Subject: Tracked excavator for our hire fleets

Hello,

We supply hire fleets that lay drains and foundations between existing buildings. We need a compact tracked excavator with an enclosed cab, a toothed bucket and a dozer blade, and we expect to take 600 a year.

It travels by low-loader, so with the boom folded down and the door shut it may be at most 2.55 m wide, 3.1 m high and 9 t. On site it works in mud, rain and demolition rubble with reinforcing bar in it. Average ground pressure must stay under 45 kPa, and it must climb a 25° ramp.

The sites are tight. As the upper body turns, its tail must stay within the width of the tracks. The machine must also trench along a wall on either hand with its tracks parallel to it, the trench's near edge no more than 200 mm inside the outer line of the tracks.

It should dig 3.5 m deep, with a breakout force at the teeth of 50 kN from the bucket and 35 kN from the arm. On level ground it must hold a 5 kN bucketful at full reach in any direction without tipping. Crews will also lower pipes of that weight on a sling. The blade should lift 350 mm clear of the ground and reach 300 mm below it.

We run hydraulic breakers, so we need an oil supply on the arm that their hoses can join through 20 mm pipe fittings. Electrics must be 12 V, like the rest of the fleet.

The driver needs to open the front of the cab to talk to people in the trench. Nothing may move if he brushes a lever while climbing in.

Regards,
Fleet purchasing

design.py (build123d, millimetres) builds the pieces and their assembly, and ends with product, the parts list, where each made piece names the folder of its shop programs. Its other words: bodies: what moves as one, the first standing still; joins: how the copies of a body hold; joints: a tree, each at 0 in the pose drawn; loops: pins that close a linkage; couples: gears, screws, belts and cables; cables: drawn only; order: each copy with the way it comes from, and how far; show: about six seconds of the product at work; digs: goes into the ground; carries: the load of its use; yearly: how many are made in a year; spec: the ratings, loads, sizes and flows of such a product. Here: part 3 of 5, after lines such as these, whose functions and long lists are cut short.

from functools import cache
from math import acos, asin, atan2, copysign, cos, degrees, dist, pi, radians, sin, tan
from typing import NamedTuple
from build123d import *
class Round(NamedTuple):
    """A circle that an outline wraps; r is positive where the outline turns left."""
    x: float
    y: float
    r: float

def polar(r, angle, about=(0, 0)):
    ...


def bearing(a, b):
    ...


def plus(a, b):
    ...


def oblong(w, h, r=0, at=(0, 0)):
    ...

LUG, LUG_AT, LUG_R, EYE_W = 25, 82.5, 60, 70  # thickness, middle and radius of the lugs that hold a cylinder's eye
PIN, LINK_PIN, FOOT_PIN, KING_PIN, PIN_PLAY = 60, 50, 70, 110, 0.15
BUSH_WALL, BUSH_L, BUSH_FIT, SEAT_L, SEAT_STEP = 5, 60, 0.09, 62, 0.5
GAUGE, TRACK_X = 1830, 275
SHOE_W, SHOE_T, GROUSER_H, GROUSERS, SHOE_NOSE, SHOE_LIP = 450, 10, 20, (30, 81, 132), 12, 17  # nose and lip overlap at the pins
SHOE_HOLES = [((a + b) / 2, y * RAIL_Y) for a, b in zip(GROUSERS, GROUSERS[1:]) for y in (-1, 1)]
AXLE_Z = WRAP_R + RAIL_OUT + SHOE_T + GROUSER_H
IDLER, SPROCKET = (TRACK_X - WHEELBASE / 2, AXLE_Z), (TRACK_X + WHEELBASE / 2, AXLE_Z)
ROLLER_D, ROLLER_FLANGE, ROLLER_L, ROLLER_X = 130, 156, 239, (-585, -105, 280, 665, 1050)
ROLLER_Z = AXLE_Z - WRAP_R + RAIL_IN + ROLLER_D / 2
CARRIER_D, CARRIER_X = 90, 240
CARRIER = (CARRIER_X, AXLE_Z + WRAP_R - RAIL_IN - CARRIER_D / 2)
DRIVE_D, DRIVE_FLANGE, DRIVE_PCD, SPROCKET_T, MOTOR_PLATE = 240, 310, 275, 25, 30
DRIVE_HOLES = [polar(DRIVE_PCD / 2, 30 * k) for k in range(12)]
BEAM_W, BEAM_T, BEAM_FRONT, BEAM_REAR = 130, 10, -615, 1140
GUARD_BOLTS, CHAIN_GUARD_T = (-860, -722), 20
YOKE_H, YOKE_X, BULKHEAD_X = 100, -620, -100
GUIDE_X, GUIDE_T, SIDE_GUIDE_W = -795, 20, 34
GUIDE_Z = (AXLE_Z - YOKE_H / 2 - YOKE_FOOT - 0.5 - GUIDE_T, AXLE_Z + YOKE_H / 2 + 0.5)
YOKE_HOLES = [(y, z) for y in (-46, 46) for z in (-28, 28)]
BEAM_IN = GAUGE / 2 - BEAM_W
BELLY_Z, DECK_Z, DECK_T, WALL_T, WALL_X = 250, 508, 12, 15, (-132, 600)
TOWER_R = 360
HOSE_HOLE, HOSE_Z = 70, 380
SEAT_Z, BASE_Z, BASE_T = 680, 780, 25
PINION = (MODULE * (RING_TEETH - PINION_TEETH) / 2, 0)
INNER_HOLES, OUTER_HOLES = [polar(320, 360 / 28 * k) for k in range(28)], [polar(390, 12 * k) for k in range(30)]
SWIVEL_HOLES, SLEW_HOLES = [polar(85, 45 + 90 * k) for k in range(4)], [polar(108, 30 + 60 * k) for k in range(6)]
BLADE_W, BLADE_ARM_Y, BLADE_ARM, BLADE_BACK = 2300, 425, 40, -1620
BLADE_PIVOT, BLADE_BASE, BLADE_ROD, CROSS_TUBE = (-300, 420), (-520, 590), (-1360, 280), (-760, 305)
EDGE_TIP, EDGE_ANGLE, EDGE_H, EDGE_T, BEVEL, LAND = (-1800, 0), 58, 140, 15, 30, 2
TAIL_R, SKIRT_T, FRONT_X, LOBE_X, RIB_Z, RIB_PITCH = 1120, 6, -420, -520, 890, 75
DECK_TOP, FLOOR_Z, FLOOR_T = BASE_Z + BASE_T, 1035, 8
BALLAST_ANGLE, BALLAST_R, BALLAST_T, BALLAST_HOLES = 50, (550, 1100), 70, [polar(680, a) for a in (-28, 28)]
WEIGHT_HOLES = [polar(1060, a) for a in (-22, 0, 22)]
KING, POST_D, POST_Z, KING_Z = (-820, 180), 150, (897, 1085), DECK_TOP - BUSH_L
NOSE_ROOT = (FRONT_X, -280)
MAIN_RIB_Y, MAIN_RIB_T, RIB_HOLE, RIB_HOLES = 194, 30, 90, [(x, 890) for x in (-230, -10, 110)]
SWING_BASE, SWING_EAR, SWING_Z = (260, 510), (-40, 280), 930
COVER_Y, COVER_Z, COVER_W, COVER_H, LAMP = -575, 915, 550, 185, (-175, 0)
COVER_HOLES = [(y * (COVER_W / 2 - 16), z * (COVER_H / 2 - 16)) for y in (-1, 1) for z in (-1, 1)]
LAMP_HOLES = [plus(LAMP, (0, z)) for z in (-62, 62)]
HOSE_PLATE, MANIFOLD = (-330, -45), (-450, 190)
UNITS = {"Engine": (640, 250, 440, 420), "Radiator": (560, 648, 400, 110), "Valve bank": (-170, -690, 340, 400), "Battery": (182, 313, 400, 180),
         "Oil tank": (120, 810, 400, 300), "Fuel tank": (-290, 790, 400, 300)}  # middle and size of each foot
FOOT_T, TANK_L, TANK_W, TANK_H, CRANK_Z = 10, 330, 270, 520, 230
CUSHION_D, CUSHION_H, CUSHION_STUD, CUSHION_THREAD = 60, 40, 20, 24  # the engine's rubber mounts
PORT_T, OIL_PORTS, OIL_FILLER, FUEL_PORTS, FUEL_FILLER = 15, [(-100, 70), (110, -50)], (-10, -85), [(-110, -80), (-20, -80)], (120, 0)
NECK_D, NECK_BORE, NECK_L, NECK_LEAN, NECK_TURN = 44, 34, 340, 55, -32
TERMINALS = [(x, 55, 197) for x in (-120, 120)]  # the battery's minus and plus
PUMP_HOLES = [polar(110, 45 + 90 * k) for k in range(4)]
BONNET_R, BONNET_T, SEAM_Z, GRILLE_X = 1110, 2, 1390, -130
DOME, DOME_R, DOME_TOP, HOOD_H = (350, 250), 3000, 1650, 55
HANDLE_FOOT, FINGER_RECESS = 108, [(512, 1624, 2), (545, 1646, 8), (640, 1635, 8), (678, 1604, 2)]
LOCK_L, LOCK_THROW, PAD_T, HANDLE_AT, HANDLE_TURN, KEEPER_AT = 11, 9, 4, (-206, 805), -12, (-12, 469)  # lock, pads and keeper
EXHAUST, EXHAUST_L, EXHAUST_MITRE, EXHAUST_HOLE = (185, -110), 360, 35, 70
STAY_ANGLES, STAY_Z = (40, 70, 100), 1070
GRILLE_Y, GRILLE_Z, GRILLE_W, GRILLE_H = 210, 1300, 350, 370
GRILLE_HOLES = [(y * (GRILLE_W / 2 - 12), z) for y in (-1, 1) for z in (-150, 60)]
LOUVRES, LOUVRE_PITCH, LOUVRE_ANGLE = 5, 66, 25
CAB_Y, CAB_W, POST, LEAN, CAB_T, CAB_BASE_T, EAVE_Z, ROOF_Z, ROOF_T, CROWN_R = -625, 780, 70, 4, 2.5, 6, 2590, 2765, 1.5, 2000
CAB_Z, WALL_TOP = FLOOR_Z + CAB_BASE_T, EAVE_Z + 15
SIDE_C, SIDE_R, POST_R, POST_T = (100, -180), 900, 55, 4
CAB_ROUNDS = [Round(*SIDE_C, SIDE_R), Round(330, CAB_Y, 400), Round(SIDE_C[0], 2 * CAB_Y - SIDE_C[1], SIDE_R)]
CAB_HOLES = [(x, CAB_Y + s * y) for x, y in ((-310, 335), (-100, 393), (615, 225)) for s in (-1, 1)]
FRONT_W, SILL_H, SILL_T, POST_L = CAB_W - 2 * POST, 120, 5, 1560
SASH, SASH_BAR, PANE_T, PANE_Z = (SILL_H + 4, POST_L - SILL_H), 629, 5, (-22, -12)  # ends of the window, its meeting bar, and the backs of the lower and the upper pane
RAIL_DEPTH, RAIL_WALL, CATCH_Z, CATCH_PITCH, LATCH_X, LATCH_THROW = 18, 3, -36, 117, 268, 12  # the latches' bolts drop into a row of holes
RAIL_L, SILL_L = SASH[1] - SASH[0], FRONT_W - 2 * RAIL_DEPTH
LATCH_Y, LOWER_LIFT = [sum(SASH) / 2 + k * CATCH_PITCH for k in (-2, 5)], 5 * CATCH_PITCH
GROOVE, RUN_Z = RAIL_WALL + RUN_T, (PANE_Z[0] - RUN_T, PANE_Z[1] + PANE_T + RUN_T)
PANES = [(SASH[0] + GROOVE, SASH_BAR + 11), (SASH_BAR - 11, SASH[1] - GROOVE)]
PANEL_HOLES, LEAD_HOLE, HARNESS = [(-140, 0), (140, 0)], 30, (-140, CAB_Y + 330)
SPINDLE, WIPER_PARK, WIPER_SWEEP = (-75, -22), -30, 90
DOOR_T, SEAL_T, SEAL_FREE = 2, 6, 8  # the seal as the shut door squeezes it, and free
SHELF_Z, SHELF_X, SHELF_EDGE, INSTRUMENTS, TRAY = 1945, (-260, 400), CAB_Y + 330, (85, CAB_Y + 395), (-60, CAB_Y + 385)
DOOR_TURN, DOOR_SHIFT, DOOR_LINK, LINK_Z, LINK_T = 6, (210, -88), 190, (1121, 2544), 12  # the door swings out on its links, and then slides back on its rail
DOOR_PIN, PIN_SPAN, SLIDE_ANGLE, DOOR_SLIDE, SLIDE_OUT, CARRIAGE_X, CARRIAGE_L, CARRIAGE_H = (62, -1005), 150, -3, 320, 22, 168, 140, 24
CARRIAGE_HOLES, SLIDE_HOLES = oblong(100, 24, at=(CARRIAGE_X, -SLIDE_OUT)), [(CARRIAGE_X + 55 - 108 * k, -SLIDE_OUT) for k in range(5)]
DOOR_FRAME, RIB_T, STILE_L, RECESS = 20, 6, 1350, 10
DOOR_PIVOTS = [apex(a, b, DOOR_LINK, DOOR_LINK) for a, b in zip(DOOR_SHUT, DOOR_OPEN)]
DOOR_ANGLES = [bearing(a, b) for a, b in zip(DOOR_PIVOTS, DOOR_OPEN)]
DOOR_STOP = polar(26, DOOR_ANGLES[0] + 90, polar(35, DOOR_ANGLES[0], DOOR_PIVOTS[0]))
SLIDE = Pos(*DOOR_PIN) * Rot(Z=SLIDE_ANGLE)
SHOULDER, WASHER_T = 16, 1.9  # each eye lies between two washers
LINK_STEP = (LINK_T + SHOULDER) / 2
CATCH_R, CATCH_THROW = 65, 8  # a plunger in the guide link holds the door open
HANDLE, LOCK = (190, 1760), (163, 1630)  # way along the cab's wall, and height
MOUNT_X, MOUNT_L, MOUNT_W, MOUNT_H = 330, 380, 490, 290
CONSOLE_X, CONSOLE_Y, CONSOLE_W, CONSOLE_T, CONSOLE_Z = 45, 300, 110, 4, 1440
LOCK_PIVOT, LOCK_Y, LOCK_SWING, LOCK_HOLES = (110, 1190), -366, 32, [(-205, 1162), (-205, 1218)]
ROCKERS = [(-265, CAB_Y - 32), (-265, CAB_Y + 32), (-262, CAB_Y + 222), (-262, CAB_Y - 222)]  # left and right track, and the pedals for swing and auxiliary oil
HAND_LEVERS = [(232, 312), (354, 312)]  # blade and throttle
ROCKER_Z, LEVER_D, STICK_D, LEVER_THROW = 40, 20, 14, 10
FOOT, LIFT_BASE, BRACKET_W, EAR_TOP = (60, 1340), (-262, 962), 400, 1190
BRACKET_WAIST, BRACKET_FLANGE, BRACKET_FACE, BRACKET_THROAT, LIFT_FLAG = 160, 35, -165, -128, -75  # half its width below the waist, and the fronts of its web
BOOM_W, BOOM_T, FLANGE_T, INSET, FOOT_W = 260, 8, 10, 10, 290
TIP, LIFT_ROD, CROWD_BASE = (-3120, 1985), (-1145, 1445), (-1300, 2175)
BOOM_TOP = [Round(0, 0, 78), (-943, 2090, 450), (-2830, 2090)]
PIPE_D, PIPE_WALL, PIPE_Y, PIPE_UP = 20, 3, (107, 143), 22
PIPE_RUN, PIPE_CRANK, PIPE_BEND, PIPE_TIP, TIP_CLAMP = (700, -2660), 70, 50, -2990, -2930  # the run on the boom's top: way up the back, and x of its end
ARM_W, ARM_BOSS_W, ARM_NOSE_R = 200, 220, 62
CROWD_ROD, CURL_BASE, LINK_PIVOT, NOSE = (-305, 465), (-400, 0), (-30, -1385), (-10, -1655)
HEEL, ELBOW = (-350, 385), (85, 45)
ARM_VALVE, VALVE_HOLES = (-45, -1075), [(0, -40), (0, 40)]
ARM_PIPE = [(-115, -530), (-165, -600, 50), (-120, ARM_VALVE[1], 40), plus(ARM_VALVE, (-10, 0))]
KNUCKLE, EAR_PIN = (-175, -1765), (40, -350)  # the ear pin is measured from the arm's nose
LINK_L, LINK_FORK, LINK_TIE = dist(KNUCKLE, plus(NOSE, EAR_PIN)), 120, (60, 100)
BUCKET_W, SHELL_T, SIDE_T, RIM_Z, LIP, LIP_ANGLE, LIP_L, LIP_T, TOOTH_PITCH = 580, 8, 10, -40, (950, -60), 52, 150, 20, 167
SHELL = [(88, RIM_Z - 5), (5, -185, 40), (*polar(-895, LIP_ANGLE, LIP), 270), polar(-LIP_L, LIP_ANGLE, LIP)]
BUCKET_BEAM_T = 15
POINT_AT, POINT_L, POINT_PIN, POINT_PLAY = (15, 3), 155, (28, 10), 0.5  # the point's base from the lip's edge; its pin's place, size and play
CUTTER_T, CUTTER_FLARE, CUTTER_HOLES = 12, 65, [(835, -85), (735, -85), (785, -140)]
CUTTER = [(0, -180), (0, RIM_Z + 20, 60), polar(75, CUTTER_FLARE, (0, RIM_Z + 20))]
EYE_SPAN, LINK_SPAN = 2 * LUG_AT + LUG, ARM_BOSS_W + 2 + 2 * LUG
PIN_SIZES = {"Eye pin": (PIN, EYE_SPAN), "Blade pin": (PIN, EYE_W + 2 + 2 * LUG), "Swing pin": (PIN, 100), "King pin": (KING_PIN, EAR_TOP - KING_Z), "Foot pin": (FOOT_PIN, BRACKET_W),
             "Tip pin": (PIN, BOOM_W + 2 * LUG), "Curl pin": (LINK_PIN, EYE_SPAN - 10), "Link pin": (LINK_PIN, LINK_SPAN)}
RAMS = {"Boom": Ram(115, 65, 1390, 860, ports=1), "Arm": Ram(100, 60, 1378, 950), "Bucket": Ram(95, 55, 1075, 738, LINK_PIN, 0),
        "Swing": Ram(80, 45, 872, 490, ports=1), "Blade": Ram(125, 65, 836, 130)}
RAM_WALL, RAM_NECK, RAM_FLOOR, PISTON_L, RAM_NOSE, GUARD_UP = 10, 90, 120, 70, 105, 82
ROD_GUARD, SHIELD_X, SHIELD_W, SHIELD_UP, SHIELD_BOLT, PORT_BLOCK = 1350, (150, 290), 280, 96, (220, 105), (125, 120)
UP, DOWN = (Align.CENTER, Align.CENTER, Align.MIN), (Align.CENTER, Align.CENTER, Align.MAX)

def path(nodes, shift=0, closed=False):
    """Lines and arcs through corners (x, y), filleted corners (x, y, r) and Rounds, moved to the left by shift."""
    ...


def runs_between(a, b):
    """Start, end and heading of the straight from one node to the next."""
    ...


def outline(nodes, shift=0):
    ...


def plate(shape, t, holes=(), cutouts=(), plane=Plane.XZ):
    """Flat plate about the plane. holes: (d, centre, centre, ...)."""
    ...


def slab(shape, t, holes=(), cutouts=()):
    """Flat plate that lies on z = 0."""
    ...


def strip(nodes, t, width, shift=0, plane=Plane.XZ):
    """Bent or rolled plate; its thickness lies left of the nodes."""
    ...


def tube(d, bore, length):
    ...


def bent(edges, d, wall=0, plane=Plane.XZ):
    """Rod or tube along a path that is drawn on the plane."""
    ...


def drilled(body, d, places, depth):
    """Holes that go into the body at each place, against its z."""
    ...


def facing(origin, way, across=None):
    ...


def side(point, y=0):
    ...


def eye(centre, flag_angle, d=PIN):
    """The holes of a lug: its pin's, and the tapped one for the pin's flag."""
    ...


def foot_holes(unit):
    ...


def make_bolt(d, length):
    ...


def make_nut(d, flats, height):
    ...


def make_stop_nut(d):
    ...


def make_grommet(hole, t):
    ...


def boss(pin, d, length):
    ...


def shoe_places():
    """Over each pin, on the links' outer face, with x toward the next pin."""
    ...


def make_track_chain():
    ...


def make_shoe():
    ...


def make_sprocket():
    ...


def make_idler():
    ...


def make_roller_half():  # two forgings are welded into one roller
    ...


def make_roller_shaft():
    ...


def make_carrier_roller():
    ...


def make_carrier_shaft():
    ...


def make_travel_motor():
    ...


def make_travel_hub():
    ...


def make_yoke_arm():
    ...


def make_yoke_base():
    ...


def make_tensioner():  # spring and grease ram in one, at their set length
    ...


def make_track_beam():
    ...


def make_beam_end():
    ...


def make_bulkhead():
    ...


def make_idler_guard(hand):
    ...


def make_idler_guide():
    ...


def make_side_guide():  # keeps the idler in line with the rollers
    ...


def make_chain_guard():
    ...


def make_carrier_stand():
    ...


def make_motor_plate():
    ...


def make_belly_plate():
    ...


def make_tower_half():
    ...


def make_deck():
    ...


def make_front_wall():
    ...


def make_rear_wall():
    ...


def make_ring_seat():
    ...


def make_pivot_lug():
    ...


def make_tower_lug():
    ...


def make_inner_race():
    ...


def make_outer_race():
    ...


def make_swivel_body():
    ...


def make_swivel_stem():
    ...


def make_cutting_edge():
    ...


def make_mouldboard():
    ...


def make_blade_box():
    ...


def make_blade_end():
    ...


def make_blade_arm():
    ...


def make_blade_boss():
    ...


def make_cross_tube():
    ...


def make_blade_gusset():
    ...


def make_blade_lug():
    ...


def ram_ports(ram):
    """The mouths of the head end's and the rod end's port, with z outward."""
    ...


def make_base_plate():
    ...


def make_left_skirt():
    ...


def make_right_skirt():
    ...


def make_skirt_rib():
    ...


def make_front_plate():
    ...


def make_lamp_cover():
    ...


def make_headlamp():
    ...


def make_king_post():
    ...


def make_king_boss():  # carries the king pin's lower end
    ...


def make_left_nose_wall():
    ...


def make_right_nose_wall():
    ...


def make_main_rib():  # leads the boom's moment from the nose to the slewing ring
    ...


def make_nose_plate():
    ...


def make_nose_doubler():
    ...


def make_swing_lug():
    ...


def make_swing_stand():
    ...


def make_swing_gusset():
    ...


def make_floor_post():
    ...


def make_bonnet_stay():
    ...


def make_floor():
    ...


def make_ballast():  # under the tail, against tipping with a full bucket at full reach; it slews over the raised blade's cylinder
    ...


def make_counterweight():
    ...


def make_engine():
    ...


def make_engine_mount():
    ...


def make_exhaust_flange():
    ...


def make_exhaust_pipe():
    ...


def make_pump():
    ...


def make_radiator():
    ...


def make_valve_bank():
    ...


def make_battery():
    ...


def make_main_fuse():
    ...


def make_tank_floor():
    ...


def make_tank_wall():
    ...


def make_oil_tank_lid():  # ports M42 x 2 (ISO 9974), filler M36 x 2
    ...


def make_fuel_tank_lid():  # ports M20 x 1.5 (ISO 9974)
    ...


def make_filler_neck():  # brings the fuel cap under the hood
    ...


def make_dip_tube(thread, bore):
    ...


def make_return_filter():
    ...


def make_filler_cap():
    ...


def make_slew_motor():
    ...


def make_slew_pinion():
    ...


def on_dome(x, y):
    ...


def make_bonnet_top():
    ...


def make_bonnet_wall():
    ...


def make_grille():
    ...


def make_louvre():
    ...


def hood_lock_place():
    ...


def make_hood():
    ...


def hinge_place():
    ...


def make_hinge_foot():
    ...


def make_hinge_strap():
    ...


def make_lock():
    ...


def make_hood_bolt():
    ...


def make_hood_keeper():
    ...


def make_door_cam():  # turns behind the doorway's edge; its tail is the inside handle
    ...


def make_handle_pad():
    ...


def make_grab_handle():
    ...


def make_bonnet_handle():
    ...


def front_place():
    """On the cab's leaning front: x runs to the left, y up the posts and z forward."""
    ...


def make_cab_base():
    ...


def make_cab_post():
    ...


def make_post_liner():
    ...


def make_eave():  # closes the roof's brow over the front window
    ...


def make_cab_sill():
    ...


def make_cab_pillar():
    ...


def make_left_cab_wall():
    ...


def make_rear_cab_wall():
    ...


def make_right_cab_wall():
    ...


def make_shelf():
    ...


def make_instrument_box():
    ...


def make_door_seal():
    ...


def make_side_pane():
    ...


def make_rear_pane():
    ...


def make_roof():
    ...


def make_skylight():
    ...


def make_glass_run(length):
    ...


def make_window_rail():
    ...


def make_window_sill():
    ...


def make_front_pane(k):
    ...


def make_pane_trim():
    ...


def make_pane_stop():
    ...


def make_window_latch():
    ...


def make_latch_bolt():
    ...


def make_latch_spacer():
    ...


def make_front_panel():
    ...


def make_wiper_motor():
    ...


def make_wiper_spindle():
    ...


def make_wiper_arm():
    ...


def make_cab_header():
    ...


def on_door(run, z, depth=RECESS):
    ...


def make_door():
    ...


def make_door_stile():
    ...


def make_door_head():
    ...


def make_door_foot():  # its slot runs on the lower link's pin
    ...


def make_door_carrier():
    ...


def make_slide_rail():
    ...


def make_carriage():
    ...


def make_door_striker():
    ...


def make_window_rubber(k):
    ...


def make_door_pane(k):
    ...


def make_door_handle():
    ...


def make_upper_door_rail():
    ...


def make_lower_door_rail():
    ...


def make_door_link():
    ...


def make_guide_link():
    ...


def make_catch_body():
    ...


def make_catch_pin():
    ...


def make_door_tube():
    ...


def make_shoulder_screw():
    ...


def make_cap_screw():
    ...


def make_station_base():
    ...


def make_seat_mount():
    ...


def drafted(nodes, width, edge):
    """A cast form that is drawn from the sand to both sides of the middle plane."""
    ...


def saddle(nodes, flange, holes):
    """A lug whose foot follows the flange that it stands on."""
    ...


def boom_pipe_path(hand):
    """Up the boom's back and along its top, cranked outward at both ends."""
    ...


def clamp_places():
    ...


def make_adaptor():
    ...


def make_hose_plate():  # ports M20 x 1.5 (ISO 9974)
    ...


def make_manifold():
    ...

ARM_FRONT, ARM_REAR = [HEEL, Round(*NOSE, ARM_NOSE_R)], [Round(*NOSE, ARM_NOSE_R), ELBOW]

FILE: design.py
def make_arm_side():
    return plate([*ARM_FRONT, ELBOW], BOOM_T, [(110, (0, 0)), (90, LINK_PIVOT, NOSE), (8, *[plus(ARM_VALVE, p) for p in VALVE_HOLES])])


def make_arm_front():
    return strip([polar(17, -82, HEEL), ARM_FRONT[1]], BOOM_T, ARM_W - 2 * BOOM_T, 8)


def make_arm_rear():
    return strip([ARM_REAR[0], plus(ELBOW, (0, -4))], BOOM_T, ARM_W - 2 * BOOM_T, 8)


def make_arm_boss():
    return boss(PIN, 110, BOOM_W - 2)


def make_link_boss():
    return boss(LINK_PIN, 90, ARM_BOSS_W)


def make_heel_plate():
    return strip([polar(20, bearing(ELBOW, HEEL), HEEL), ELBOW], 12, ARM_W + 20)

def make_heel_lug():
    way = bearing(HEEL, ELBOW)
    root = polar(12, way + 90, HEEL)
    return plate([polar(-15, way, root), polar(430, way, root), polar(14, way + 90, polar(430, way, root)), (-170, 330, 250), Round(*CROWD_ROD, LUG_R)], LUG, eye(CROWD_ROD, -55))


def make_curl_lug():
    start, _, way = runs_between(*ARM_FRONT)
    top, bottom = (polar(run, way, polar(8, way + 90, start)) for run in (40, 640))
    nodes = [Round(*CURL_BASE, 52), (-300, -150, 150), polar(16, way - 90, bottom), bottom, top, polar(16, way - 90, top), (-365, 130, 300)]
    return plate(nodes, LUG - 5, eye(CURL_BASE, 35, LINK_PIN))


def make_arm_pipe():
    return bent(path(ARM_PIPE), PIPE_D, PIPE_WALL)


def make_stop_valve():
    with BuildPart() as valve:
        add(slab(oblong(64, 110, 8), 8, [(9, *VALVE_HOLES)]))
        Box(64, 50, 44, align=UP)
    return drilled(valve.part, PIPE_D, [Pos(-32, 0, PIPE_UP) * Rot(Y=-90)], 22)


def make_side_link():
    length = dist(LINK_PIVOT, KNUCKLE)
    nodes = [Round(0, 0, 50), (length / 2, -135, 330), Round(length, 0, 50), (length / 2, -60, 250)]
    return plate(nodes, LUG, [*eye((0, 0), -25, LINK_PIN), *eye((length, 0), 205, LINK_PIN)])


@cache
def link_casting():
    arms, eyes = ARM_BOSS_W - 24, [polar(88, -132), polar(62, -172)]
    with BuildPart() as link:
        add(drafted([Round(0, 0, 40), (LINK_L / 2, -28, 400), Round(LINK_L, 0, 42), (LINK_L / 2, 28, 400)], arms, 5))
        add([drafted([Round(0, 0, 38), Round(*at, r)], arms - 2 * k, 4) for k, (at, r) in enumerate(zip(eyes, (24, 16)), 1)])
        add(plate(oblong(900, 400), LINK_FORK), mode=Mode.SUBTRACT)
        add(plate(oblong(LINK_TIE[1] - LINK_TIE[0], 56, 10, (sum(LINK_TIE) / 2, 0)), LINK_FORK + 10))
        add([drafted([Round(x, 0, 49), Round(x - 1, 0, 49)], ARM_BOSS_W, 3) for x in (0, LINK_L + 0.5)])
        add(plate(oblong(110, 110), EYE_W + 2), mode=Mode.SUBTRACT)
        for s in (-1, 1):
            with BuildSketch(Plane((LINK_L / 2, s * (arms / 2 - 12), 0), (1, 0, 0), (0, s, 0))):
                SlotOverall(LINK_L - 130, 22)
            extrude(amount=14, taper=-15, mode=Mode.SUBTRACT)
    return link.part


def make_bucket_link():
    return drilled(link_casting(), LINK_PIN + 2 * BUSH_WALL, [Pos(x, -ARM_BOSS_W / 2) * Rot(X=90) for x in (0, LINK_L)], ARM_BOSS_W)


def make_hook():  # lies in the link's fork
    return plate([(LINK_TIE[1], -50), (240, -50, 42), (240, 38, 42), (150, 38, 5), (150, 24, 5), (208, 16, 16), (208, -20, 16), (LINK_TIE[1], -20)], 25, plane=Plane.XY)


# Bucket

def make_bucket_shell():
    return strip(SHELL, SHELL_T, BUCKET_W)


def make_bucket_beam():  # closes the shell's fold to a torque tube, from the ears' toes to their heels
    top, _, _, belly = path(SHELL, SHELL_T)[:4]
    return strip([tuple(top @ 0.1)[:2], tuple(belly @ 0.09)[:2]], BUCKET_BEAM_T, BUCKET_W)


def bucket_side():
    return outline([*SHELL[:3], LIP, (LIP[0] - 30, RIM_Z)], -12)


def make_bucket_side():
    return plate(bucket_side() & outline(oblong(2400, 1000, at=(0, RIM_Z - 500))), SIDE_T, [(17.5, *CUTTER_HOLES)])


def make_side_band():
    return plate(bucket_side() & outline(oblong(2400, 135, at=(0, RIM_Z - 67.5))), SIDE_T, [(17.5, *CUTTER_HOLES)])


def make_lip():
    with BuildPart() as lip:
        add(slab(oblong(LIP_L, BUCKET_W, at=(-LIP_L / 2, 0)), LIP_T))
        add(plate([(0, LAND), (0, LIP_T), ((LAND - LIP_T) / tan(radians(BEVEL)), LIP_T)], BUCKET_W), mode=Mode.SUBTRACT)
    return lip.part


def wedge(base, tip, length):
    """A taper along x, from one rounded section (width, height, radius) to another."""
    with BuildPart() as part:
        for x, section in ((0, base), (length, tip)):
            with BuildSketch(Plane.YZ.offset(x)):
                RectangleRounded(*section)
        loft(ruled=True)
    return part.part


def tooth_nose(play=0):
    return wedge((46 + 2 * play, 38 + 2 * play, 5), (40 + 2 * play, 14 + 2 * play, 5), 65 + 3 * play)

def adaptor_casting():
    """Straddles the lip; measured from the point's base."""
    edge, top, under = -POINT_AT[0], -POINT_AT[1], -POINT_AT[1] - LIP_T - 0.5
    legs = [(-125, top), (edge, top), (edge, under), (-75, under), (-75, under - 8, 3), (-0.5, -36, 6), (-0.5, 31, 4), (-40, 36, 30), (-125, top + 12, 6)]
    return (plate(legs, 70) & plate([(-126, -18, 10), (-50, -29, 60), (1, -33), (1, 33), (-50, 29, 60), (-126, 18, 10)], 100, plane=Plane.XY)) + Pos(-0.5) * tooth_nose()


def point_casting():
    with BuildPart() as point:
        add(wedge((76, 62, 10), (68, 7, 3), POINT_L))
        add(tooth_nose(0.3), mode=Mode.SUBTRACT)
        with BuildSketch(Pos(88, 0, 10) * Rot(Y=10)):
            with GridLocations(52, 0, 2, 1):
                RectangleRounded(42, 26, 6)
        extrude(amount=9, taper=-22, mode=Mode.SUBTRACT)
    return point.part


def pinned_across(casting, play=0):
    return drilled(casting, POINT_PIN[1] + play, [Pos(POINT_PIN[0], -50) * Rot(X=90)], 100)


def make_tooth_adaptor():
    return pinned_across(adaptor_casting())


def make_tooth():
    return pinned_across(point_casting(), POINT_PLAY)


def make_bucket_ear():
    nodes = [Round(0, 0, 60), (-40, -170, 200), Round(*EAR_PIN, 56), (230, -490), (330, -400), (130, -150), (130, -48), (90, -42)]
    return saddle(nodes, plate([*SHELL, (200, 0)], 100), [*eye((0, 0), -75, LINK_PIN), *eye(EAR_PIN, 125, LINK_PIN)])


def make_side_cutter(hand):
    with BuildPart() as cutter:
        add(strip(CUTTER, -CUTTER_T, 400, plane=Plane.YZ.offset(800)))
        land = polar(CUTTER_T - LAND, CUTTER_FLARE - 90, CUTTER[-1])
        add(plate([land, polar(40, CUTTER_FLARE + 90, land), polar(40, CUTTER_FLARE + 180 - BEVEL, land)], 400, plane=Plane.YZ.offset(800)), mode=Mode.SUBTRACT)
        add(plate([(680, -105), (775, -180), (850, -180), (935, RIM_Z - 30), (935, 100), (715, 100), (715, RIM_Z - 20)], 200), mode=Mode.INTERSECT)
    cutter = drilled(cutter.part, 17.5, [side(p) * Rot(X=90) for p in CUTTER_HOLES], CUTTER_T)
    return cutter if hand > 0 else mirror(cutter, Plane.XZ)


# Places

SIDES, HALF = (-1, 1), (0, 180)
TRACKS = [Pos(Y=s * GAUGE / 2) for s in SIDES]
DRIVES = [track * side(SPROCKET) * Rot(X=-90 * s) for track, s in zip(TRACKS, SIDES)]
CARRIERS = [track * side(CARRIER) * Rot(X=-90 * s) for track, s in zip(TRACKS, SIDES)]
ROLLERS = [track * side((x, ROLLER_Z)) for track in TRACKS for x in ROLLER_X]
TENSIONERS = [track * facing((YOKE_X, 0, AXLE_Z), (1, 0, 0), (0, 1, 0)) for track in TRACKS]
BRACKET = Pos(*KING)
BOOM = BRACKET * side(FOOT)
ARM = BOOM * side(TIP)
BUCKET = ARM * side(NOSE)
SIDE_LINK = ARM * side(LINK_PIVOT) * Rot(Y=-bearing(LINK_PIVOT, KNUCKLE))
BUCKET_LINK = ARM * side(KNUCKLE) * Rot(Y=-bearing(KNUCKLE, plus(NOSE, EAR_PIN)))
CUTTING_LIP = BUCKET * side(LIP) * Rot(Y=-LIP_ANGLE)
FRONT, DOOR, STATION = front_place(), Pos(*DOOR_SHIFT) * Rot(Z=DOOR_TURN), Pos(0, CAB_Y, FLOOR_Z)
FEET = {unit: Pos(*UNITS[unit][:2], {"Battery": FLOOR_Z - FLOOR_T, "Engine": DECK_TOP + CUSHION_H}.get(unit, DECK_TOP)) for unit in UNITS}
TANKS = [FEET["Oil tank"], FEET["Fuel tank"]]
OIL_LID, FUEL_LID = (tank * Pos(Z=FOOT_T + TANK_H + PORT_T) for tank in TANKS)
NECK = FUEL_LID * Pos(*FUEL_FILLER) * Rot(Z=NECK_TURN) * Rot(Y=NECK_LEAN) * Pos(Z=NECK_L)
FUSE = FEET["Battery"] * Pos(*TERMINALS[1])
WIPER = FRONT * Pos(0, POST_L - SILL_H / 2, 2)
POSTS = [Pos(FRONT_X, CAB_Y + s * (CAB_W - POST) / 2, CAB_Z) * Rot(Y=LEAN) * Pos(Z=POST_L * (s > 0)) * Rot(X=a) for s, a in zip(SIDES, HALF)]
RAILS = [FRONT * Pos(Y=sum(SASH) / 2) * Rot(Z=a) * Pos(-span / 2) for a, span in ((0, FRONT_W), (180, FRONT_W), (90, RAIL_L), (-90, RAIL_L))]
LATCHES = [FRONT * Pos(s * LATCH_X, y, CATCH_Z) * Rot(Y=a) for y in LATCH_Y for s, a in zip(SIDES, HALF[::-1])]
GRILLE_SCREWS = [Pos(GRILLE_X - 2, GRILLE_Y + y, GRILLE_Z + z) * Rot(Y=-90) for y, z in GRILLE_HOLES]
PUMP = FEET["Engine"] * Pos(0, -290, CRANK_Z) * Rot(X=90)
COVER = facing((FRONT_X, COVER_Y, COVER_Z), (-1, 0, 0), (0, 1, 0))
HINGE, BALLAST = hinge_place(), Pos(Z=BASE_Z - BALLAST_T)
TAILPIPE = FEET["Engine"] * Pos(*EXHAUST, 540)
ARM_LINES = [ARM * Pos(Y=s * (ARM_W / 2 + PIPE_UP)) for s in SIDES]
CONSOLES = [Pos(CONSOLE_X, CAB_Y + s * CONSOLE_Y, CONSOLE_Z) for s in SIDES]
LOCK_VALVE, LOCK_LEVER = side(LOCK_PIVOT, CAB_Y + LOCK_HOLES[0][0]) * Rot(X=90), side(LOCK_PIVOT, CAB_Y + LOCK_Y)
STICKS = [console * Pos(Z=60) * Rot(Z=-120 * s) for console, s in zip(CONSOLES, SIDES)]
LEVERS = [*(Pos(*at, FLOOR_Z + ROCKER_Z) for at in ROCKERS[:2]), *(Pos(x, CAB_Y + y, CONSOLE_Z + ROCKER_Z) * Rot(Z=180) for x, y in HAND_LEVERS)]
TREADLES = [Pos(*at, FLOOR_Z + ROCKER_Z) for at in ROCKERS[2:]]
DOOR_LINKS = [Pos(*DOOR_PIVOTS[k], z) * Rot(Z=DOOR_ANGLES[k]) for k, z in ((0, LINK_Z[0]), (0, LINK_Z[1]), (1, LINK_Z[1]))]
DOOR_SCREWS = [link * Pos(x) * Rot(X=180 * (low != bool(x))) * Pos(Z=LINK_T / 2) for link, low in zip(DOOR_LINKS, (True, False, False)) for x in (0, DOOR_LINK)]
CATCH = DOOR_LINKS[2] * Pos(CATCH_R, 0, LINK_T / 2 + 1 - 26) * Rot(X=180)
GUIDE = DOOR * SLIDE * Pos(Z=LINK_Z[1] - LINK_STEP - LINK_T / 2 - CARRIAGE_H)
STILES = [DOOR * on_door(76, 1142, DOOR_T + DOOR_FRAME / 2) * Rot(Z=-LEAN - 0.2) * Rot(X=-90), DOOR * Pos(*SIDE_C, 1142) * Rot(Z=-73.6) * Pos(SIDE_R + SEAL_T - DOOR_FRAME / 2 - 0.05)]
WALL_HOLES = [*(Rot(Z=a) * Pos(TOWER_R - WALL_T, 0, HOSE_Z) * Rot(Y=90) for a in (-45, 45, 225)), *(Pos(WALL_X[1] - WALL_T / 2, y, HOSE_Z) * Rot(Y=90) for y in (-300, 300))]
RIB_PASSES = [side(RIB_HOLES[k], s * MAIN_RIB_Y - MAIN_RIB_T / 2) * Rot(X=-90) for k, s in ((0, -1), (1, -1), (2, -1), (2, 1))]
CLAMPS = [*(BOOM * Pos(Y=s * sum(PIPE_Y) / 2) * at for s in SIDES for at in clamp_places()),
          *(line * side(ARM_PIPE[1]) * Rot(Y=-bearing(*ARM_PIPE[1:3])) * Pos(70, 0, (PIPE_Y[1] - PIPE_Y[0]) / 2) * Rot(X=-90 * s) for line, s in zip(ARM_LINES, SIDES)),
          *(BOOM * Pos(TIP_CLAMP, s * (sum(PIPE_Y) / 2 + PIPE_CRANK), BOOM_TOP[2][1] + PIPE_UP) for s in SIDES)]
PIPES = {s: [BOOM * Pos(Y=s * y) for y in PIPE_Y] for s in SIDES}
PIPE_ENDS = {s: [facing(e @ t, (2 * t - 1) * (e % t)) for e, t in ((boom_pipe_path(s)[0], 0), (boom_pipe_path(s)[-1], 1))] for s in SIDES}
UNIONS = [*(pipe * end for s in SIDES for pipe in PIPES[s] for end in PIPE_ENDS[s]), *(line * side(ARM_PIPE[0]) * Rot(Y=90 - bearing(ARM_PIPE[1], ARM_PIPE[0])) for line in ARM_LINES)]
STOP_VALVES = [ARM * side(ARM_VALVE, s * ARM_W / 2) * Rot(X=-90 * s) for s in SIDES]
ADAPTORS = [*(Pos(*HOSE_PLATE, FLOOR_Z + PORT_T) * Pos(x) for x in (-12, 42)), *(Pos(*MANIFOLD, FLOOR_Z + 110) * Pos(25, y) for y in (-30, 30)),
            FUEL_LID * Pos(*FUEL_PORTS[1])]
SWING_EYE = plus(KING, SWING_EAR)
RAM_ENDS = {"Boom": (BRACKET * side(LIFT_BASE), BOOM * side(LIFT_ROD)), "Arm": (BOOM * side(CROWD_BASE), ARM * side(CROWD_ROD)), "Bucket": (ARM * side(CURL_BASE), ARM * side(KNUCKLE)),
            "Swing": (Pos(*SWING_BASE, SWING_Z) * Rot(X=-90), Pos(*SWING_EYE, SWING_Z) * Rot(X=-90)), "Blade": (side(BLADE_BASE), side(BLADE_ROD))}
OUT = {name: (b.position - a.position).length - RAMS[name].closed for name, (a, b) in RAM_ENDS.items()}
BARRELS = {name: a * Rot(Y=-bearing((0, 0), tuple((a.inverse() * b).position)[::2])) for name, (a, b) in RAM_ENDS.items()}
RODS = {name: BARRELS[name] * Pos(OUT[name]) for name in RAMS}
GUARDS = [RODS["Boom"] * Pos(RAMS["Boom"].closed - 60 - ROD_GUARD, 0, GUARD_UP), BARRELS["Boom"] * Pos(SHIELD_X[0], 0, SHIELD_UP), BARRELS["Blade"] * Rot(X=180) * Pos(90, 0, GUARD_UP)]
GUARD_SCREWS = [GUARDS[k] * Pos(x, s * y, 4) for k, x, y in ((0, ROD_GUARD - 20, 25), (1, SHIELD_BOLT[0] - SHIELD_X[0], SHIELD_BOLT[1]), (2, 40, 25), (2, 520, 25)) for s in SIDES]
LINK_Y = (LINK_SPAN - LUG) / 2
GUARDED = (2, 4, 6, 8, 9, 10)  # the unions whose hoses wear a spring guard
SPRINGS = [*(UNIONS[k - 1] * Pos(Z=24) for k in GUARDED), *(BARRELS["Bucket"] * at * Pos(Z=-25) for at in ram_ports(RAMS["Bucket"]))]
POINTS = [CUTTING_LIP * Pos(POINT_AT[0], (k - 1.5) * TOOTH_PITCH, LIP_T + POINT_AT[1]) for k in range(4)]

# Each pin: its kind, its middle, the way its flag points, and the body that its flag is bolted to
PINS = [*(("Eye pin", track * side(IDLER), 0, "frame") for track in TRACKS), ("Eye pin", side(BLADE_BASE), -15, "frame"), ("Eye pin", side(BLADE_ROD), 180, "blade"),
        ("Eye pin", RAM_ENDS["Swing"][0], 0, "upper"), ("Eye pin", RAM_ENDS["Boom"][0], LIFT_FLAG, "bracket"), ("Eye pin", RAM_ENDS["Boom"][1], 110, "boom"),
        ("Eye pin", RAM_ENDS["Arm"][0], -10, "boom"), ("Eye pin", RAM_ENDS["Arm"][1], -55, "arm"), *(("Blade pin", side(BLADE_PIVOT, s * BLADE_ARM_Y) * Rot(X=a), 0, "frame") for s, a in zip(SIDES, HALF)),
        ("Swing pin", RODS["Swing"] * Pos(RAMS["Swing"].closed), 180, "swing rod"), ("King pin", Pos(*KING, (KING_Z + EAR_TOP) / 2) * Rot(X=-90), 0, "bracket"),
        ("Foot pin", BOOM, -100, "bracket"), ("Tip pin", ARM, 0, "boom"), ("Curl pin", RAM_ENDS["Bucket"][0], 35, "arm"), ("Link pin", SIDE_LINK, -25, "side links"),
        ("Link pin", SIDE_LINK * Pos(dist(LINK_PIVOT, KNUCKLE)), 205, "side links"), ("Link pin", BUCKET, -75, "bucket"), ("Link pin", BUCKET * side(EAR_PIN), 125, "bucket")]
FLAGS = [at * Pos(Y=-PIN_SIZES[kind][1] / 2) * Rot(X=90) * Rot(Z=angle) for kind, at, angle, _ in PINS]


def pins(kind):
    return [flag for flag, pin in zip(FLAGS, PINS) if pin[0] == kind]


def pair(at, y):
    return [at * Pos(Y=s * y) for s in SIDES]


def across(places):
    """Turns round pieces from z onto the pin's axis."""
    return [at * Rot(X=90) for at in places]


def bushed(at, width):
    return across(pair(at, (width - BUSH_L) / 2))


def outward(at, y):
    """Two bolt heads that face each other's backs."""
    return [at * Pos(Y=s * y) * Rot(X=-90 * s) for s in SIDES]


def on(at, holes, z=0):
    return [at * Pos(*hole, z) for hole in holes]


def copies(piece, places):
    return [at * piece for at in places]


def tip_of(lever):
    end = max(lever.faces().filter_by(GeomType.PLANE), key=lambda face: face.center().Z)
    return facing(end.center(), end.normal_at(), Vector(0, 1, 0).cross(end.normal_at()))


if __name__ == "__main__":
    here = Pos()
    assembly = Compound(children=[
        Pos(Z=BELLY_Z - DECK_T) * make_belly_plate(),  # Belly plate
        *copies(make_tower_half(), [Pos(Z=BELLY_Z) * Rot(Z=a) for a in HALF]),  # Tower half
        *copies(make_front_wall(), [Pos(WALL_X[0]) * Rot(Z=a) for a in HALF[::-1]]),  # Front wall
        Pos(WALL_X[1]) * make_rear_wall(),  # Rear wall
        make_deck(),  # Deck
        Pos(Z=SEAT_Z - BASE_T) * make_ring_seat(),  # Ring seat
        *copies(make_pivot_lug(), [at for arm in pair(here, BLADE_ARM_Y) for at in pair(arm, EYE_W / 2 + 1 + LUG / 2)]),  # Pivot lug
        *copies(make_tower_lug(), pair(here, LUG_AT)),  # Tower lug
        *copies(make_track_beam(), TRACKS),  # Track beam
        *copies(make_beam_end(), [track * Pos(BEAM_REAR + BEAM_T / 2) for track in TRACKS]),  # Beam end
        *copies(make_bulkhead(), [track * Pos(BULKHEAD_X + 10) for track in TRACKS]),  # Bulkhead
        *copies(make_idler_guard(-1), TRACKS),  # Left idler guard
        *copies(make_idler_guard(1), TRACKS),  # Right idler guard
        *copies(make_idler_guide(), [at * Pos(GUIDE_X, 0, z) for track in TRACKS for at in pair(track, BEAM_W - 25) for z in GUIDE_Z]),  # Idler guide
        *copies(make_side_guide(), [at * Pos(GUIDE_X, 0, GUIDE_Z[0] + GUIDE_T) for track in TRACKS for at in pair(track, BEAM_W - SIDE_GUIDE_W / 2)]),  # Side guide
        *copies(make_carrier_stand(), [track * Pos(CARRIER_X) * Rot(Z=a) for track, a in zip(TRACKS, HALF)]),  # Carrier stand
        *copies(make_motor_plate(), pair(here, BEAM_IN - MOTOR_PLATE / 2)),  # Motor plate
        *copies(make_chain_guard(), [at for track in TRACKS for at in pair(track, BEAM_W - CHAIN_GUARD_T / 2)]),  # Chain guard
        *copies(make_bolt(16, 30), [at for track in TRACKS for x in GUARD_BOLTS for at in outward(track * side((x, ROLLER_Z)), BEAM_W + BEAM_T)]),  # Chain guard bolt
        *copies(make_yoke_base(), [track * Pos(YOKE_X - LUG / 2, 0, AXLE_Z) for track in TRACKS]),  # Yoke base
        *copies(make_yoke_arm(), [at for track in TRACKS for at in pair(track * side(IDLER), LUG_AT)]),  # Yoke arm
        *copies(make_tensioner(), TENSIONERS),  # Tensioner

        *copies(make_bolt(14, 45), [bolt for at in TENSIONERS for bolt in on(at * Rot(X=180), YOKE_HOLES, LUG)]),  # Yoke bolt
        *copies(make_bolt(16, 45), [at * Pos(Z=BULKHEAD_X - YOKE_X + 20) for at in TENSIONERS]),  # Tensioner bolt
        *copies(make_idler(), across([track * side(IDLER) for track in TRACKS])),  # Idler
        *copies(make_roller_half(), [at for roller in ROLLERS for at in outward(roller, 0)]),  # Roller half
        *copies(make_roller_shaft(), across(ROLLERS)),  # Roller shaft
        *copies(make_bolt(20, 45), [at for k, roller in enumerate(ROLLERS) for at in outward(roller, BEAM_W + BEAM_T * (k % 5 == 0))]),  # Roller bolt
        *copies(make_carrier_shaft(), CARRIERS),  # Carrier shaft
        *copies(make_carrier_roller(), CARRIERS),  # Carrier roller
        *copies(make_travel_motor(), DRIVES),  # Travel motor
        *copies(make_travel_hub(), DRIVES),  # Travel hub
        *copies(make_bolt(14, 55), [bolt for at in DRIVES for bolt in on(at * Rot(X=180), DRIVE_HOLES, BEAM_W + MOTOR_PLATE)]),  # Motor bolt
        *copies(make_sprocket(), DRIVES),  # Sprocket
        *copies(make_bolt(14, 45), [bolt for at in DRIVES for bolt in on(at, DRIVE_HOLES, SPROCKET_T / 2)]),  # Sprocket bolt
        *copies(make_track_chain(), [track * side(SPROCKET) for track in TRACKS]),  # Track chain
        *copies(make_shoe(), [track * side(SPROCKET) * at for track in TRACKS for at in shoe_places()]),  # Shoe
        *copies(make_bolt(12, 30), [bolt for track in TRACKS for at in shoe_places() for bolt in on(track * side(SPROCKET) * at, SHOE_HOLES, SHOE_T)]),  # Shoe bolt
        Pos(Z=BELLY_Z) * make_swivel_body(),  # Swivel body
        Pos(Z=BELLY_Z) * make_swivel_stem(),  # Swivel stem
        *copies(make_bolt(12, 30), on(Pos(Z=BELLY_Z - DECK_T) * Rot(X=180), SWIVEL_HOLES)),  # Swivel bolt
        Pos(Z=SEAT_Z) * make_inner_race(),  # Inner race
        Pos(Z=SEAT_Z) * make_outer_race(),  # Outer race
        *copies(make_bolt(16, 80), on(here, INNER_HOLES, SEAT_Z + 60)),  # Inner ring bolt
        *copies(make_bolt(16, 50), on(here, OUTER_HOLES, DECK_TOP)),  # Outer ring bolt
        *copies(make_grommet(HOSE_HOLE, WALL_T), WALL_HOLES),  # Wall grommet

        side(EDGE_TIP) * Rot(Y=-EDGE_ANGLE) * make_cutting_edge(),  # Cutting edge
        make_mouldboard(),  # Mouldboard
        make_blade_box(),  # Blade box
        *copies(make_blade_end(), pair(here, BLADE_W / 2 - 6)),  # Blade end
        *copies(make_blade_arm(), pair(here, BLADE_ARM_Y)),  # Blade arm
        *copies(make_blade_boss(), across(pair(side(BLADE_PIVOT), BLADE_ARM_Y))),  # Blade boss
        side(CROSS_TUBE) * Rot(X=90) * make_cross_tube(),  # Cross tube
        *copies(make_blade_gusset(), [Pos(BLADE_BACK, s * (BLADE_ARM_Y + BLADE_ARM / 2), 260) * Rot(X=a) for s, a in zip(SIDES, HALF[::-1])]),  # Blade gusset
        *copies(make_blade_lug(), pair(here, LUG_AT)),  # Blade lug

        Pos(Z=BASE_Z) * make_base_plate(),  # Base plate
        Pos(Z=BASE_Z) * make_left_skirt(),  # Left skirt
        Pos(Z=BASE_Z) * make_right_skirt(),  # Right skirt
        *copies(make_skirt_rib(), [here, Pos(Z=RIB_PITCH)]),  # Skirt rib
        Pos(FRONT_X + SKIRT_T / 2, COVER_Y, COVER_Z) * make_front_plate(),  # Front plate
        Pos(*KING, sum(POST_Z) / 2) * make_king_post(),  # King post
        Pos(*KING, KING_Z + BUSH_L / 2) * make_king_boss(),  # King boss
        *copies(make_main_rib(), pair(here, MAIN_RIB_Y)),  # Main rib
        *copies(make_grommet(RIB_HOLE, MAIN_RIB_T), RIB_PASSES),  # Rib grommet
        BRACKET * Rot(Z=bearing(KING, NOSE_ROOT)) * Pos(POST_D / 2) * make_left_nose_wall(),  # Left nose wall
        BRACKET * Rot(Z=20) * Pos(POST_D / 2) * make_right_nose_wall(),  # Right nose wall
        Pos(Z=FLOOR_Z - BASE_T) * make_nose_plate(),  # Nose plate
        Pos(Z=FLOOR_Z) * make_nose_doubler(),  # Nose doubler
        Pos(SWING_BASE[0] + 110 + LUG / 2, SWING_BASE[1], DECK_TOP) * make_swing_stand(),  # Swing stand
        Pos(SWING_BASE[0] + 110 + LUG, SWING_BASE[1] + 10, DECK_TOP) * make_swing_gusset(),  # Swing gusset
        *copies(make_swing_lug(), pair(RAM_ENDS["Swing"][0], LUG_AT)),  # Swing lug
        *copies(make_floor_post(), on(here, [*CAB_HOLES, *(plus(UNITS["Battery"], p) for p in foot_holes("Battery"))], DECK_TOP)),  # Floor post
        *copies(make_bonnet_stay(), [Rot(Z=a) * Pos(BONNET_R - BONNET_T - 5.2) for a in STAY_ANGLES]),  # Bonnet stay
        Pos(FRONT_X - 1, COVER_Y, COVER_Z) * make_lamp_cover(),  # Lamp cover
        COVER * Pos(*LAMP) * make_headlamp(),  # Headlamp
        *copies(make_bolt(5, 10), on(COVER, LAMP_HOLES, 2)),  # Lamp screw
        *copies(make_bolt(6, 12), on(COVER, COVER_HOLES, 2)),  # Cover screw
        Pos(Z=DECK_TOP) * make_counterweight(),  # Counterweight
        BALLAST * make_ballast(),  # Ballast
        *copies(make_bolt(20, 90), on(BALLAST * Rot(X=180), BALLAST_HOLES)),  # Ballast bolt
        *copies(make_bolt(24, 130), on(BALLAST * Rot(X=180), WEIGHT_HOLES)),  # Counterweight bolt
        Pos(*PINION, DECK_TOP) * make_slew_motor(),  # Slew motor
        Pos(*PINION, DECK_TOP) * make_slew_pinion(),  # Slew pinion
        *copies(make_bolt(16, 40), on(Pos(*PINION, DECK_TOP), SLEW_HOLES, 20)),  # Slew motor bolt
        *copies(make_engine_mount(), on(FEET["Engine"], foot_holes("Engine"), -CUSHION_H)),  # Engine mount
        FEET["Engine"] * make_engine(),  # Engine
        TAILPIPE * make_exhaust_flange(),  # Exhaust flange
        TAILPIPE * Pos(Z=6) * make_exhaust_pipe(),  # Exhaust pipe
        *copies(make_bolt(10, 20), on(TAILPIPE, [(0, -40), (0, 40)], 6)),  # Exhaust bolt
        PUMP * make_pump(),  # Pump
        *copies(make_bolt(12, 35), on(PUMP, PUMP_HOLES, 16)),  # Pump bolt
        FEET["Radiator"] * make_radiator(),  # Radiator
        FEET["Valve bank"] * make_valve_bank(),  # Valve bank
        FEET["Battery"] * make_battery(),  # Battery
        FUSE * make_main_fuse(),  # Main fuse
        FUSE * Pos(Z=16) * make_bolt(8, 30),  # Terminal bolt
        *copies(make_tank_floor(), TANKS),  # Tank floor
        *copies(make_tank_wall(), [tank * Pos(Z=FOOT_T) * Rot(Z=a) for tank in TANKS for a in HALF]),  # Tank wall
        OIL_LID * Pos(Z=-PORT_T) * make_oil_tank_lid(),  # Oil tank lid
        OIL_LID * Pos(*OIL_PORTS[0]) * make_dip_tube(42, 32),  # Suction pipe
        OIL_LID * Pos(*OIL_PORTS[1]) * make_return_filter(),  # Return filter
        FUEL_LID * Pos(Z=-PORT_T) * make_fuel_tank_lid(),  # Fuel tank lid
        FUEL_LID * Pos(*FUEL_PORTS[0]) * make_dip_tube(20, 8),  # Fuel pipe
        NECK * make_filler_neck(),  # Filler neck
        *copies(make_filler_cap(), [OIL_LID * Pos(*OIL_FILLER), NECK]),  # Filler cap
        *copies(make_bolt(12, 30), [bolt for unit in UNITS for bolt in on(FEET[unit], foot_holes(unit), FOOT_T)]),  # Foot bolt
        Pos(*HOSE_PLATE, FLOOR_Z) * make_hose_plate(),  # Hose plate
        Pos(*MANIFOLD, FLOOR_Z) * make_manifold(),  # Manifold
        *copies(make_bolt(10, 30), [*on(Pos(*HOSE_PLATE), [(-55, 45), (-55, -45)], FLOOR_Z + PORT_T), *on(Pos(*MANIFOLD), [(0, -85), (0, 85)], FLOOR_Z + FOOT_T)]),  # Manifold bolt
        *copies(make_adaptor(), ADAPTORS),  # Adaptor
        Pos(Z=FLOOR_Z - FLOOR_T) * make_floor(),  # Floor
        Pos(*HARNESS, FLOOR_Z - FLOOR_T) * make_grommet(LEAD_HOLE, FLOOR_T),  # Floor grommet

        make_bonnet_wall(),  # Bonnet wall
        make_bonnet_top(),  # Bonnet top
        on_dome(*HANDLE_AT) * Rot(Z=HANDLE_TURN) * make_bonnet_handle(),  # Bonnet handle
        FRONT * Pos(CAB_W / 2 - 40, 1060, -POST) * Rot(Z=90) * Rot(X=180) * make_grab_handle(),  # Grab handle
        *copies(make_handle_pad(), [on_dome(*polar(s * HANDLE_FOOT, HANDLE_TURN, HANDLE_AT)) * Pos(Z=-BONNET_T - PAD_T - 45 ** 2 / 2 / DOME_R) for s in SIDES]),  # Handle pad
        *copies(make_bolt(10, 16), [Rot(Z=a) * Pos(BONNET_R, 0, STAY_Z) * Rot(Y=90) for a in STAY_ANGLES]),  # Bonnet bolt
        Pos(GRILLE_X - 1, GRILLE_Y, GRILLE_Z) * make_grille(),  # Grille
        *copies(make_louvre(), [Pos(GRILLE_X - 2, GRILLE_Y, GRILLE_Z + LOUVRE_PITCH * (k - 2) + 21) for k in range(LOUVRES)]),  # Louvre
        *copies(make_bolt(5, 12), GRILLE_SCREWS),  # Grille screw
        *copies(make_stop_nut(5), [at * Rot(X=180) * Pos(Z=2 + BONNET_T) for at in GRILLE_SCREWS]),  # Grille nut
        make_hood(),  # Hood
        HINGE * make_hinge_foot(),  # Hinge foot
        HINGE * make_hinge_strap(),  # Hinge strap
        hood_lock_place() * make_lock(),  # Hood lock
        hood_lock_place() * make_hood_bolt(),  # Hood bolt
        on_dome(*KEEPER_AT) * make_hood_keeper(),  # Hood keeper
        DOOR * on_door(*LOCK) * make_lock(),  # Door lock
        DOOR * on_door(*LOCK) * make_door_cam(),  # Door cam
        *copies(make_nut(19, 22, 4), [hood_lock_place() * Pos(Z=-ROOF_T - 4), DOOR * on_door(*LOCK) * Pos(Z=-DOOR_T - 4)]),  # Lock nut

        Pos(Z=FLOOR_Z) * make_cab_base(),  # Cab base
        *copies(make_cab_post(), POSTS),  # Cab post
        *copies(make_post_liner(), POSTS),  # Post liner
        Pos(Z=EAVE_Z + 3) * make_eave(),  # Eave
        FRONT * Pos(FRONT_W / 2, SILL_H / 2 + 4, -30) * Rot(Y=-90) * make_cab_sill(),  # Cab sill
        FRONT * Pos(FRONT_W / 2, POST_L - SILL_H / 2, -30) * Rot(Y=-90) * make_cab_header(),  # Cab header
        *copies(make_window_rail(), RAILS[:2]),  # Window rail
        *copies(make_window_sill(), RAILS[2:]),  # Window sill
        *copies(make_glass_run(RAIL_L), RAILS[:2]),  # Glass run
        *copies(make_glass_run(SILL_L), RAILS[2:]),  # Sill run
        *copies(make_pane_stop(), [FRONT * Pos(s * (FRONT_W - RAIL_DEPTH - GROOVE) / 2, PANES[0][1] + LOWER_LIFT + 20, PANE_Z[0] + PANE_T / 2) for s in SIDES]),  # Pane stop
        make_left_cab_wall(),  # Left cab wall
        make_right_cab_wall(),  # Right cab wall
        make_rear_cab_wall(),  # Rear cab wall
        *copies(make_cab_pillar(), [Pos(*polar(SIDE_R - CAB_T - 21.2, a, c), (CAB_Z + EAVE_Z) / 2) for a, c in ((-66.5, CAB_ROUNDS[0]), (66.5, CAB_ROUNDS[2]))]),  # Cab pillar
        Pos(Z=LINK_Z[0] - LINK_STEP) * make_lower_door_rail(),  # Lower door rail
        Pos(Z=LINK_Z[1] + LINK_STEP) * make_upper_door_rail(),  # Upper door rail
        on_door(84, LOCK[1], DOOR_T + SEAL_T + CAB_T + 12) * make_door_striker(),  # Door striker
        Pos(Z=SHELF_Z) * make_shelf(),  # Shelf
        Pos(*INSTRUMENTS, SHELF_Z + 3) * make_instrument_box(),  # Instrument box
        *copies(make_bolt(5, 12), on(Pos(*INSTRUMENTS, SHELF_Z) * Rot(X=180), [(-45, 0), (45, 0)])),  # Instrument screw
        make_roof(),  # Roof
        make_skylight(),  # Skylight
        make_side_pane(),  # Side pane
        make_rear_pane(),  # Rear pane
        make_door_seal(),  # Door seal
        FRONT * make_front_pane(0),  # Lower pane
        FRONT * Pos(0, PANES[0][1], PANE_Z[0]) * make_pane_trim(),  # Pane trim

        FRONT * make_front_pane(1),  # Upper pane
        *copies(make_window_latch(), LATCHES),  # Window latch
        *copies(make_latch_bolt(), LATCHES),  # Latch bolt
        *copies(make_latch_spacer(), [FRONT * Pos(s * LATCH_X, LATCH_Y[1], PANE_Z[0]) for s in SIDES]),  # Latch spacer
        WIPER * Pos(Z=-2) * make_front_panel(),  # Front panel
        WIPER * make_wiper_motor(),  # Wiper motor
        WIPER * Pos(*SPINDLE) * make_wiper_spindle(),  # Wiper spindle
        WIPER * Pos(*SPINDLE) * Rot(Z=WIPER_PARK) * make_wiper_arm(),  # Wiper arm
        *copies(make_bolt(5, 12), on(WIPER, PANEL_HOLES, 3)),  # Panel screw
        WIPER * Pos(Z=-62) * make_grommet(LEAD_HOLE, SILL_T),  # Header grommet
        *copies(make_bolt(12, 30), on(here, CAB_HOLES, CAB_Z)),  # Cab bolt
        DOOR * make_door(),  # Door
        *copies(make_door_stile(), STILES),  # Door stile
        GUIDE * Pos(Z=-RIB_T / 2) * make_door_head(),  # Door head
        DOOR * SLIDE * Pos(Z=LINK_Z[0] + LINK_STEP) * make_door_foot(),  # Door foot
        GUIDE * make_slide_rail(),  # Slide rail
        GUIDE * make_carriage(),  # Carriage
        GUIDE * Pos(Z=CARRIAGE_H + LINK_T / 2) * make_door_carrier(),  # Door carrier
        *copies(make_bolt(5, 12), on(GUIDE * Pos(Z=-RIB_T) * Rot(X=180), [(x, -y) for x, y in SLIDE_HOLES])),  # Slide screw
        *copies(make_bolt(5, 20), on(GUIDE, CARRIAGE_HOLES, CARRIAGE_H + LINK_T)),  # Carriage screw
        DOOR * make_window_rubber(0),  # Upper window rubber
        DOOR * make_window_rubber(1),  # Lower window rubber
        DOOR * make_door_pane(0),  # Upper door pane
        DOOR * make_door_pane(1),  # Lower door pane
        DOOR * on_door(*HANDLE) * make_door_handle(),  # Door handle
        *copies(make_bolt(6, 16), on(DOOR * on_door(*HANDLE) * Rot(X=180), [(0, -55), (0, 55)], DOOR_T)),  # Handle screw
        *copies(make_door_link(), DOOR_LINKS[:2]),  # Door link
        DOOR_LINKS[2] * make_guide_link(),  # Guide link
        CATCH * make_catch_body(),  # Catch body
        CATCH * make_catch_pin(),  # Catch pin
        CATCH * Pos(Z=LINK_T + 1 - 26) * make_nut(16, 24, 8),  # Catch nut
        Pos(*polar(45, DOOR_ANGLES[0], DOOR_PIVOTS[0]), sum(LINK_Z) / 2) * make_door_tube(),  # Door tube
        *copies(tube(24, 12.2, WASHER_T), [at * Pos(Z=z) for z in (WASHER_T / 2 + 0.05, SHOULDER - WASHER_T / 2 - 0.05) for at in DOOR_SCREWS]),  # Door washer
        *copies(make_shoulder_screw(), [at * Pos(Z=SHOULDER) for at in DOOR_SCREWS]),  # Shoulder screw
        Pos(*DOOR_STOP, LINK_Z[1] + LINK_STEP - LINK_T / 2) * Rot(X=180) * make_cap_screw(),  # Door stop

        STATION * make_station_base(),  # Station base
        STATION * Pos(MOUNT_X, 0, 6) * make_seat_mount(),  # Seat mount
